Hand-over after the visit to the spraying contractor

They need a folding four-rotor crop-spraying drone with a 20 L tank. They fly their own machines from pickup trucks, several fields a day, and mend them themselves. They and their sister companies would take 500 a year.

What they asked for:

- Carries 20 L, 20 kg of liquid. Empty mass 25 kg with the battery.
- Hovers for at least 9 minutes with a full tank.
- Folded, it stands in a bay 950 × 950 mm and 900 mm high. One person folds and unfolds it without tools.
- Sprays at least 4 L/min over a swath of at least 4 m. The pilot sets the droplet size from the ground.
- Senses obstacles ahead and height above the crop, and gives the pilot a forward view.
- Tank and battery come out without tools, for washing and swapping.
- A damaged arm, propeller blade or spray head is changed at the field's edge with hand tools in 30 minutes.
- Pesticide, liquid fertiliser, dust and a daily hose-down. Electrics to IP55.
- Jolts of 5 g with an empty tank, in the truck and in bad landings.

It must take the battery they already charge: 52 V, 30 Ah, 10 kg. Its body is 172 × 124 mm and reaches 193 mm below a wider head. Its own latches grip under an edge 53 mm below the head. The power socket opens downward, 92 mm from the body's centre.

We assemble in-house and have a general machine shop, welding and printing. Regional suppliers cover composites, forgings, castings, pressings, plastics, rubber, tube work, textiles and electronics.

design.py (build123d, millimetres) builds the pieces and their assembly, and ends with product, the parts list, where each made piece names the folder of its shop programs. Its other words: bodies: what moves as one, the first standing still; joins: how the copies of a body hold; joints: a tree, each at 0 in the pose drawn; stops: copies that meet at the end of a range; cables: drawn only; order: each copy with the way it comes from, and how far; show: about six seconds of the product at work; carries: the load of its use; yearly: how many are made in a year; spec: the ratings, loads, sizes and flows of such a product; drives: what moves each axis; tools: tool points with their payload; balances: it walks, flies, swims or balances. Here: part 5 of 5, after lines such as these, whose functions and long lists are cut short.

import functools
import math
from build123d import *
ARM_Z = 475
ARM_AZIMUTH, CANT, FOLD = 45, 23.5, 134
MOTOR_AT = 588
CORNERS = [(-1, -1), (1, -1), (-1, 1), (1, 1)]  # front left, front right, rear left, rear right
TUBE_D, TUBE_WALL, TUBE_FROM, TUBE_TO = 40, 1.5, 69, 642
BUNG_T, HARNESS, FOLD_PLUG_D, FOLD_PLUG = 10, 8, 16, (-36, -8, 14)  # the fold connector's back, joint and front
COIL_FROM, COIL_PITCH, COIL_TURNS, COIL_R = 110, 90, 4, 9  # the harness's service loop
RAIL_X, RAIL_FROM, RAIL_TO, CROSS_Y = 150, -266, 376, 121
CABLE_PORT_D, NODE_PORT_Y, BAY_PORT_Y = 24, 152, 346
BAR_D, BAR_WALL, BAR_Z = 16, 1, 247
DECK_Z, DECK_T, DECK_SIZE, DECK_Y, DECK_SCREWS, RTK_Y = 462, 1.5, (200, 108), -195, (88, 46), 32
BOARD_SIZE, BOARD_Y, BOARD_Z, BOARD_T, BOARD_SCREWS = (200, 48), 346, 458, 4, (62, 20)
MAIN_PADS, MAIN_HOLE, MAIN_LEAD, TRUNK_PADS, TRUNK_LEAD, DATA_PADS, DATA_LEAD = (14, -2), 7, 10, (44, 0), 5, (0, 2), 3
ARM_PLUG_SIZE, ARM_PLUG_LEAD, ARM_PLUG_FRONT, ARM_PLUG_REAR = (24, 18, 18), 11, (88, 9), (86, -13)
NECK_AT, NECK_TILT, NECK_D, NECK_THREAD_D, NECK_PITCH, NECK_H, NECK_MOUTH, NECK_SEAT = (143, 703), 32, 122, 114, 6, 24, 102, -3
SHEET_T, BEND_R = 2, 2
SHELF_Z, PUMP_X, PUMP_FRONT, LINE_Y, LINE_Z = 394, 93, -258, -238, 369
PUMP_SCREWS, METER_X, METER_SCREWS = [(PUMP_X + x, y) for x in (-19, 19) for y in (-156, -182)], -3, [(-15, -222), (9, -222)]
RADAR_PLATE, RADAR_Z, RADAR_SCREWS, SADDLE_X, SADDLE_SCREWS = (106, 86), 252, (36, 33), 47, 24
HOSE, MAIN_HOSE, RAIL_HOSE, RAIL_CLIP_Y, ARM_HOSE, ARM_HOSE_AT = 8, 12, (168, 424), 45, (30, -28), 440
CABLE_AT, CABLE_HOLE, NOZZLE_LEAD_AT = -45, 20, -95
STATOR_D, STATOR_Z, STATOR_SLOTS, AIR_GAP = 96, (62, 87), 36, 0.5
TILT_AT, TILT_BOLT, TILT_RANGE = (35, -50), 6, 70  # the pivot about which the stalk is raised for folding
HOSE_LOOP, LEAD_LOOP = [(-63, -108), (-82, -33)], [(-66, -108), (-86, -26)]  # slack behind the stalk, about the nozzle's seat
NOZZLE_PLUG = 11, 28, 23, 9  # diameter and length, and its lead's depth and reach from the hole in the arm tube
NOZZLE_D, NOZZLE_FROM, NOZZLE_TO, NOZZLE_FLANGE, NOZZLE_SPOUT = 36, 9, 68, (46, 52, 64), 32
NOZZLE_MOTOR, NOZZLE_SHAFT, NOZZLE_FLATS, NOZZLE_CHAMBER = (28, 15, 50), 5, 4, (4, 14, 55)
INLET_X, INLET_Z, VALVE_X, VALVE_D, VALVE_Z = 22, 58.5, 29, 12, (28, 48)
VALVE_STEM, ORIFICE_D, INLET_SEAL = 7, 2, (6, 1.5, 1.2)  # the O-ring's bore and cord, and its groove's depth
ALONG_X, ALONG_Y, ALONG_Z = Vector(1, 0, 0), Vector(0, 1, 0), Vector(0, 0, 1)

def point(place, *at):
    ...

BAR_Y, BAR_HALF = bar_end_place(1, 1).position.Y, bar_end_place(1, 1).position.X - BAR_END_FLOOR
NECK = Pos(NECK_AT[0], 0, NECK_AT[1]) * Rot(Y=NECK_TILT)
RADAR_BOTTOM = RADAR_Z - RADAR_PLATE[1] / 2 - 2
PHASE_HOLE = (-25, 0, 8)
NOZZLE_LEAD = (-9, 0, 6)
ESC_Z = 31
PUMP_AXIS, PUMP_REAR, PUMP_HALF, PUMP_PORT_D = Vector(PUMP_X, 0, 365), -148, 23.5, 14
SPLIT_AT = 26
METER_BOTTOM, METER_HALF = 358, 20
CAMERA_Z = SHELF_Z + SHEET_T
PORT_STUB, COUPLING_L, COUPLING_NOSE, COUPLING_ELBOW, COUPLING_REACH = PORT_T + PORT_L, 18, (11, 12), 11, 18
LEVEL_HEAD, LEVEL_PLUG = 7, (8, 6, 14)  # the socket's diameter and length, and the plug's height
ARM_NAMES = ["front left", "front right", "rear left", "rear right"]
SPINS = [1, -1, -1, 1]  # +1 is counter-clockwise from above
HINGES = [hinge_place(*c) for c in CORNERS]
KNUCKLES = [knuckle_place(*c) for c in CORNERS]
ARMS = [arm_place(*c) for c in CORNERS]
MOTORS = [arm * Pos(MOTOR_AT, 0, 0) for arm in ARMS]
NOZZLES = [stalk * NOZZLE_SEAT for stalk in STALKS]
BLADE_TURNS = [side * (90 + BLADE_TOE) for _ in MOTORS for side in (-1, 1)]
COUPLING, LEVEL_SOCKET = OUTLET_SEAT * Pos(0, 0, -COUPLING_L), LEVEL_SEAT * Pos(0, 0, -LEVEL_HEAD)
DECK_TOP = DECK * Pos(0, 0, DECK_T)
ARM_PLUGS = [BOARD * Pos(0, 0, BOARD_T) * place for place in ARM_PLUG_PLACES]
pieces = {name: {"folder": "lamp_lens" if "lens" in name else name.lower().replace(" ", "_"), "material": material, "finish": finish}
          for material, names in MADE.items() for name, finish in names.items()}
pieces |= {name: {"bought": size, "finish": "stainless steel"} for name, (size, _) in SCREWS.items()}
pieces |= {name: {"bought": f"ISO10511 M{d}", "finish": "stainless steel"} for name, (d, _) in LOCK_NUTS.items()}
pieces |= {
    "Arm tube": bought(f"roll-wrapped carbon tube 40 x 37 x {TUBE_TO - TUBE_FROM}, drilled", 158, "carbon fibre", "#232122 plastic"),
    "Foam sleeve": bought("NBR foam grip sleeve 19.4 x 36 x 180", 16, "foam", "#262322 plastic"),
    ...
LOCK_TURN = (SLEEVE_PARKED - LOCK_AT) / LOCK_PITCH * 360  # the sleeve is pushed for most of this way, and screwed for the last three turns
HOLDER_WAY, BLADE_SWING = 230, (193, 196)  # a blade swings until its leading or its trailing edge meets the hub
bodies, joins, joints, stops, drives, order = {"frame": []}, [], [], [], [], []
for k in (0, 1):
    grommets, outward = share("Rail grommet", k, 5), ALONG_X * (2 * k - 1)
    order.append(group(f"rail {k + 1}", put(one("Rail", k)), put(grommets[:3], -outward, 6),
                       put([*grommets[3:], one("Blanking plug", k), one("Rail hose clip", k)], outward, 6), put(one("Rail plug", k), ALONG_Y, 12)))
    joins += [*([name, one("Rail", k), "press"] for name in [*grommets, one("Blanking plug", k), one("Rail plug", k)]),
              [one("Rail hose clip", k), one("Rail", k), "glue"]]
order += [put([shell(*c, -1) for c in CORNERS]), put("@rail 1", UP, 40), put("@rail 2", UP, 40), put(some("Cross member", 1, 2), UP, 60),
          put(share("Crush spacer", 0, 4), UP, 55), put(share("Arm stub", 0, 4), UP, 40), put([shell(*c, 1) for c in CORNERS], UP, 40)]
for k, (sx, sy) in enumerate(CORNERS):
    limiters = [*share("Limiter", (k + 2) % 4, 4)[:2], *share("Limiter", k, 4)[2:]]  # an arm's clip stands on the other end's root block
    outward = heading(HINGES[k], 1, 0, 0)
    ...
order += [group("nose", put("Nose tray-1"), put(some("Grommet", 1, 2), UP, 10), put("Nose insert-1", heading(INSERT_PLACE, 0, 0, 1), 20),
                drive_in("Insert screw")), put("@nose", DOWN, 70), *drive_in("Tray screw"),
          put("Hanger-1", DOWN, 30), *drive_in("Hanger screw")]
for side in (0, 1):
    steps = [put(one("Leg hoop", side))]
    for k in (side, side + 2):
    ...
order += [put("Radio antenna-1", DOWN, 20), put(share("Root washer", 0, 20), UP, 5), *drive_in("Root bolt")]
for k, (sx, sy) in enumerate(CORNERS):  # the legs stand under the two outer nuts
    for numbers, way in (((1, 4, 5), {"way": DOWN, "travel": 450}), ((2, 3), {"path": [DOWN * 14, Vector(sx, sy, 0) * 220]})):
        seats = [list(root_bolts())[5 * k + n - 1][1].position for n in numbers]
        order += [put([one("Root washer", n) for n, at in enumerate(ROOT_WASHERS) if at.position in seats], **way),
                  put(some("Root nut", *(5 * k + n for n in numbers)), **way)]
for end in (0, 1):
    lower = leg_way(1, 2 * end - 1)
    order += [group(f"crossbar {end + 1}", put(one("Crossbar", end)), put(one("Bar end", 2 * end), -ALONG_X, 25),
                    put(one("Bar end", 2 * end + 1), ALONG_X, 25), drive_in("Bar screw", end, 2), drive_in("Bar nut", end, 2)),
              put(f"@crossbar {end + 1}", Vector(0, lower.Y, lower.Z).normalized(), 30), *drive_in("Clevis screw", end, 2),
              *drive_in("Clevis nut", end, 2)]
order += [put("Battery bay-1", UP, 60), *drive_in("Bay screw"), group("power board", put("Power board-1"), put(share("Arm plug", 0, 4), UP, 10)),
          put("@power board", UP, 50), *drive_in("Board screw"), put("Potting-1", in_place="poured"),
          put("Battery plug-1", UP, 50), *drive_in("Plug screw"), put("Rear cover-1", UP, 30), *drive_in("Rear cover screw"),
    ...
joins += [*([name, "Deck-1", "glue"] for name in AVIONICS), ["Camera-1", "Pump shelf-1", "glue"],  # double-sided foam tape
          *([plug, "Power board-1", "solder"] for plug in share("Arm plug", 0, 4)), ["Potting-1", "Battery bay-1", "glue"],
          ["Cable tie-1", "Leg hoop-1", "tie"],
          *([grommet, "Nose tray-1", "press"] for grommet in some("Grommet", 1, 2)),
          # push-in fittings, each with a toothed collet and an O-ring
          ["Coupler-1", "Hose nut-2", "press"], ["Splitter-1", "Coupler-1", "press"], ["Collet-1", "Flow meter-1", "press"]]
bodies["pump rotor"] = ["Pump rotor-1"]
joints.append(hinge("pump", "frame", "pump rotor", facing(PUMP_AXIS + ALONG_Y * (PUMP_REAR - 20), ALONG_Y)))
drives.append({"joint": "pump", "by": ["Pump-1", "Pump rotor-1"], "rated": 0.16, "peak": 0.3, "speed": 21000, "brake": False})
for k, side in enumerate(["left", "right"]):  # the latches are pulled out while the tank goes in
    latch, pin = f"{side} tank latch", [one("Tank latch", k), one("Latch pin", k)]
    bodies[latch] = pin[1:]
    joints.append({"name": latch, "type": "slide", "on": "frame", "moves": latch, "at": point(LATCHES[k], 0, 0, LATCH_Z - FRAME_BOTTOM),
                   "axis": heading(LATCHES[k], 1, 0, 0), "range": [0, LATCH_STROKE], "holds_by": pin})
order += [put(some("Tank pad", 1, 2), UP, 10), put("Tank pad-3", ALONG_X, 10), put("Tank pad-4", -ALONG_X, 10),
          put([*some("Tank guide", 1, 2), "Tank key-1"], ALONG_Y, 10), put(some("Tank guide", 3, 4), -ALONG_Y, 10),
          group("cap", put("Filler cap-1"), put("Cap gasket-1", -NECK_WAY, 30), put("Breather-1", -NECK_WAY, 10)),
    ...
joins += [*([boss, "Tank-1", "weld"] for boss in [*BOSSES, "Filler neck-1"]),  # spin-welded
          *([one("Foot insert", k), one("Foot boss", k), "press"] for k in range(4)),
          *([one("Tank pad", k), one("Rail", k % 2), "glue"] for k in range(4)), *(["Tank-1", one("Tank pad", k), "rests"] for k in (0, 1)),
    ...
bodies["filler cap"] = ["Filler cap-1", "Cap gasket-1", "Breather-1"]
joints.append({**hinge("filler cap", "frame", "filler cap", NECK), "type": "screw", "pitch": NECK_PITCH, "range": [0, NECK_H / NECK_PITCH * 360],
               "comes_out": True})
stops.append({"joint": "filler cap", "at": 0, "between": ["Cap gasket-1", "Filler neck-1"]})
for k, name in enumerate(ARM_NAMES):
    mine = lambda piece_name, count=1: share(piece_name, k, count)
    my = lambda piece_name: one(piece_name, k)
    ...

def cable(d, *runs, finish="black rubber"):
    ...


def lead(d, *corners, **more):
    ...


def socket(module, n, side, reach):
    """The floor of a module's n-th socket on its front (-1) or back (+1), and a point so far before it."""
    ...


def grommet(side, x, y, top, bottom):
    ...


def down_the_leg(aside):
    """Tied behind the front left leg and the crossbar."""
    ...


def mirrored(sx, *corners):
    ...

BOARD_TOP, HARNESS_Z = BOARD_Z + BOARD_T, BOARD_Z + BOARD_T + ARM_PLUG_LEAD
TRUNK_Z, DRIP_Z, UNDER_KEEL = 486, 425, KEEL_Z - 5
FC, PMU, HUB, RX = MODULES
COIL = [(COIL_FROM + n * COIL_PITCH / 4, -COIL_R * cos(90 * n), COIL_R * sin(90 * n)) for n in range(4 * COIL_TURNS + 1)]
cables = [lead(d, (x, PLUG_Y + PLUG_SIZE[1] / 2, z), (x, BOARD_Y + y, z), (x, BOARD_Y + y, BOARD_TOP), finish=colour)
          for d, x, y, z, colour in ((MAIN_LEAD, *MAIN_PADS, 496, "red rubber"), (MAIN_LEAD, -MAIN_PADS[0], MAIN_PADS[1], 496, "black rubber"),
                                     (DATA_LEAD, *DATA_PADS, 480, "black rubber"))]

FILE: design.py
for k, (sx, sy) in enumerate(CORNERS):
    arm, motor = f"{ARM_NAMES[k]} arm", MOTORS[k]
    plug = point(ARM_PLUGS[k], 0, -ARM_PLUG_SIZE[1] / 2, ARM_PLUG_LEAD)
    to_stub = [(RAIL_X, plug.Y, HARNESS_Z), (RAIL_X, 240, 463), (RAIL_X, -40, 463), (RAIL_X, -140, ARM_Z),
               (185, -173, ARM_Z)] if sy < 0 else [(abs(plug.X), 285, HARNESS_Z), (101, 266, HARNESS_Z), (101, 150, ARM_Z), (162, 150, ARM_Z),
                                                   (185, 173, ARM_Z)]
    cables += [cable(HARNESS, [[plug, *mirrored(sx, *to_stub)]], [[(FOLD_PLUG[0] - 10, 0, 0), (FOLD_PLUG[0], 0, 0)], "frame", HINGES[k]]),
               cable(HARNESS, [[(FOLD_PLUG[2], 0, 0), (FOLD_PLUG[2] + 1, 0, 0)], "frame", HINGES[k]],
                     [[(20, 0, 0), (40, 0, 0), (70, -COIL_R, 0), *COIL, (COIL[-1][0] + 20, 0, 0)], arm, KNUCKLES[k]],
                     [[(CABLE_AT - 35, 2, 2), (CABLE_AT, 2, 2), (CABLE_AT, 2, ESC_Z)], arm, motor]),
               cable(6, [[(*PHASE_HOLE[:2], ESC_Z + 6), (*PHASE_HOLE[:2], STATOR_Z[0])], arm, motor]),
               cable(2.5, [[(CABLE_AT + 4, -4, ESC_Z), (CABLE_AT + 4, -4, 0), (TUBE_TO - MOTOR_AT, 0, 0)], arm, motor])]
    if sy > 0:
        stalk, low = f"{ARM_NAMES[k]} stalk", sx
        outlet = (PUMP_X + 88 + SPLIT_AT, LINE_Y + 16, LINE_Z + sx * 5)
        rising = [(outlet[0], -200, outlet[2]), (172, -152, 385),
                  (RAIL_HOSE[0], -90, RAIL_HOSE[1])] if sx > 0 else [(outlet[0], -200, outlet[2]), (150, -150, 370), (130, -108, 380),
                                                                     (85, -108, RAIL_HOSE[1]), (-RAIL_HOSE[0], -108, RAIL_HOSE[1])]
        # The nozzle's lead and hose hang in a loop, which pays out the 45 mm that raising the stalk takes.
        cables += [cable(4, [[(CABLE_AT - 2.5, -4.5, ESC_Z), (CABLE_AT - 2.5, -4.5, -5), (NOZZLE_LEAD_AT, 0, -5),
                              (NOZZLE_LEAD_AT, 0, -TUBE_D / 2 - 6)], arm, motor]),
                   cable(4, [[(NOZZLE_LEAD_AT + NOZZLE_PLUG[3], 0, UNDER_KEEL), (-30, -low * 3, UNDER_KEEL)], arm, motor],
                         [[*((x, low * 3, z) for x, z in LEAD_LOOP), (NOZZLE_LEAD[0], 0, LEAD_LOOP[-1][1]), (NOZZLE_LEAD[0], 0, NOZZLE_MOTOR[1])],
                          stalk, NOZZLES[k - 2]]),
                   cable(HOSE, [[outlet, *rising, *mirrored(sx, (RAIL_HOSE[0], 80, RAIL_HOSE[1]), (228, 160, 425), (262, 205, 418))]],
                         [[(110, low * 24, -30), *((x, low * ARM_HOSE[0], ARM_HOSE[1]) for x in (250, ARM_HOSE_AT + 30)),
                           (MOTOR_AT - 80, low * 6, UNDER_KEEL - 1), (MOTOR_AT - 30, low * 5, UNDER_KEEL)], arm, ARMS[k]],
                         [[*((x, -low * 4, z) for x, z in HOSE_LOOP), (0, 0, HOSE_LOOP[-1][1]), (VALVE_X, 0, -8), (VALVE_X, 0, VALVE_Z[0])],
                          stalk, NOZZLES[k - 2]], finish="clear")]
for sx, module, n in ((-1, FC, 0), (1, PMU, 2)):  # the motors' signals run along the left rail, the fused supply along the right one
    end, before = socket(module, n, 1, 20)
    cables.append(lead(TRUNK_LEAD, *mirrored(sx, *((TRUNK_PADS[0], BOARD_Y + TRUNK_PADS[1], z) for z in (BOARD_TOP, 484)),
                                             (RAIL_X, BAY_PORT_Y - 1, 482), (RAIL_X, 240, TRUNK_Z), (RAIL_X, -60, TRUNK_Z), (RAIL_X, -150, 480),
                                             (105, -150, 478)), *([(end.X - 18, -150, 486)] if sx < 0 else []), (end.X, -152, end.Z + 4), end))
RADAR_Y = -BAR_Y - BAR_D / 2 - SHEET_T - 7
HOSE_FOOT, LEVEL_LEAD = point(COUPLING, 0, -COUPLING_REACH, -COUPLING_ELBOW), point(LEVEL_SOCKET, 0, -LEVEL_PLUG[2], 4 - LEVEL_PLUG[2])
cables += [
    lead(3, *socket(FC, 0, -1, 12), *reversed(socket(HUB, 2, -1, 19))), lead(3, *socket(FC, 3, -1, 12), *reversed(socket(PMU, 0, -1, 21))),
    lead(2.5, *socket(HUB, 0, 1, 8.5), *reversed(socket(RX, 2, -1, 8.5))), lead(3, socket(FC, 2, 1, 0)[0], point(DECK_TOP, 2, RTK_Y - 3.5, 9)),
    lead(5, *socket(PMU, 1, -1, 18), *grommet(1, 2, 1.5, 472, DRIP_Z), (PUMP_X, -205, DRIP_Z), (PUMP_X, -205, PUMP_AXIS.Z + 25)),
    lead(3, *socket(FC, 1, -1, 32), *grommet(1, 0, -3, 472, DRIP_Z), (34, LINE_Y, SHELF_Z - 4), (METER_X + 23, LINE_Y, SHELF_Z - 4)),
    lead(3, *socket(FC, 2, -1, 26), *grommet(1, -3, 1, 472, DRIP_Z + 6), (24, -200, 412), (24, -200, 384), (24, -135, 375),
         (24, -120, LEVEL_LEAD.Z), (0, -30, LEVEL_LEAD.Z), LEVEL_LEAD),
    lead(4, *socket(HUB, 1, -1, 24), *grommet(-1, -1, -2.8, 470, 430), *down_the_leg(2), (0, -BAR_Y + 21, BAR_Z + 2), (0, -BAR_Y + 14, RADAR_Z + 47),
         (0, RADAR_Y + 6.5, RADAR_Z + 47)),
    lead(3, *socket(HUB, 0, -1, 24), *grommet(-1, -3.4, 1, 470, 435), *down_the_leg(-2), (-12, -BAR_Y + 21, BAR_Z - 2),
         (-12, -BAR_Y + 12, RADAR_BOTTOM - 7), (-12, RADAR_Y + 2, RADAR_BOTTOM - 7)),
    lead(2.5, *socket(RX, 2, 1, 10), (-50, -146, 494), *grommet(-1, -0.3, 3.6, 494, 432), (METER_X - 3, -236, 432),
         (METER_X - 3, -236, CAMERA_Z + 21)),
    lead(2.5, *socket(RX, 0, 1, 10), (-74, -146, 497), *grommet(-1, 3, -2.6, 497, 434), (-198, -225, 426), (-198, -178.5, 426)),
    lead(2.5, *socket(FC, 1, 1, 11), (-14, -172, 488), (-62, -172, 488), (-62, -144, 488), *reversed(socket(RX, 1, 1, 12))),
    lead(MAIN_HOSE, HOSE_FOOT, (METER_X, HOSE_FOOT.Y, LINE_Z), (METER_X, LINE_Y + 16, LINE_Z), finish="#f2d9a0 plastic"),
    lead(MAIN_HOSE, (METER_X + METER_HALF + 11, LINE_Y, LINE_Z), (PUMP_X - 44, LINE_Y, LINE_Z), finish="clear")]

REAR = ARM_NAMES[2:]
product = {
    "name": "Folding crop-spraying drone, 20 L", "yearly": 500, "balances": True,
    "pieces": pieces, "bodies": bodies, "joins": joins, "joints": joints, "stops": stops, "drives": drives, "order": order, "cables": cables,
    "tools": [{"on": "Tank-1", "at": [0, 0, ARM_Z], "payload_kg": 20}],
    "carries": [{"on": ["Tank-1"], "newtons": 200}],
    "show": [{"move": {f"{name} stalk": TILT_RANGE for name in REAR}, "seconds": 0.3},
             {"move": {f"{name} fold": -FOLD for name in ARM_NAMES}, "seconds": 1.6},
             {"move": {f"{name} stalk": 0 for name in REAR} | {f"{name} lock": LOCK_TURN for name in ARM_NAMES}, "seconds": 1},
             {"move": {f"{name} holder": HOLDER_WAY for name in REAR}, "seconds": 0.4},
             {"move": {f"{ARM_NAMES[n // 2]} blade {n % 2 + 1}": -turn for n, turn in enumerate(BLADE_TURNS)}, "seconds": 0.6},
             {"light": True, "seconds": 0.2},
             {"move": {f"{name} rotor": 1440 * spin for name, spin in zip(ARM_NAMES, SPINS)} | {f"{name} disc": 2880 for name in REAR}
              | {"pump": 1440}, "seconds": 2.5, "steady": True}],
    "spec": {"grams": 25000, "volts": 52,
             "ip": 55,  # by the potted power board and controllers, the cased units and their sealed plugs; the covers only shed spray
             "flows": [{"of": "water", "bar": 0.05, "in": point(NECK, 0, 0, NECK_H - 4), "out": HOSE_FOOT - ALONG_Z * 2, "bore": 3},
                       *({"of": "water", "bar": 2, "in": point(nozzle, VALVE_X, 0, VALVE_Z[0] + 2), "out": point(nozzle, 0, 10, NOZZLE_TO - 2),
                          "bore": ORIFICE_D} for nozzle in NOZZLES)]},
}
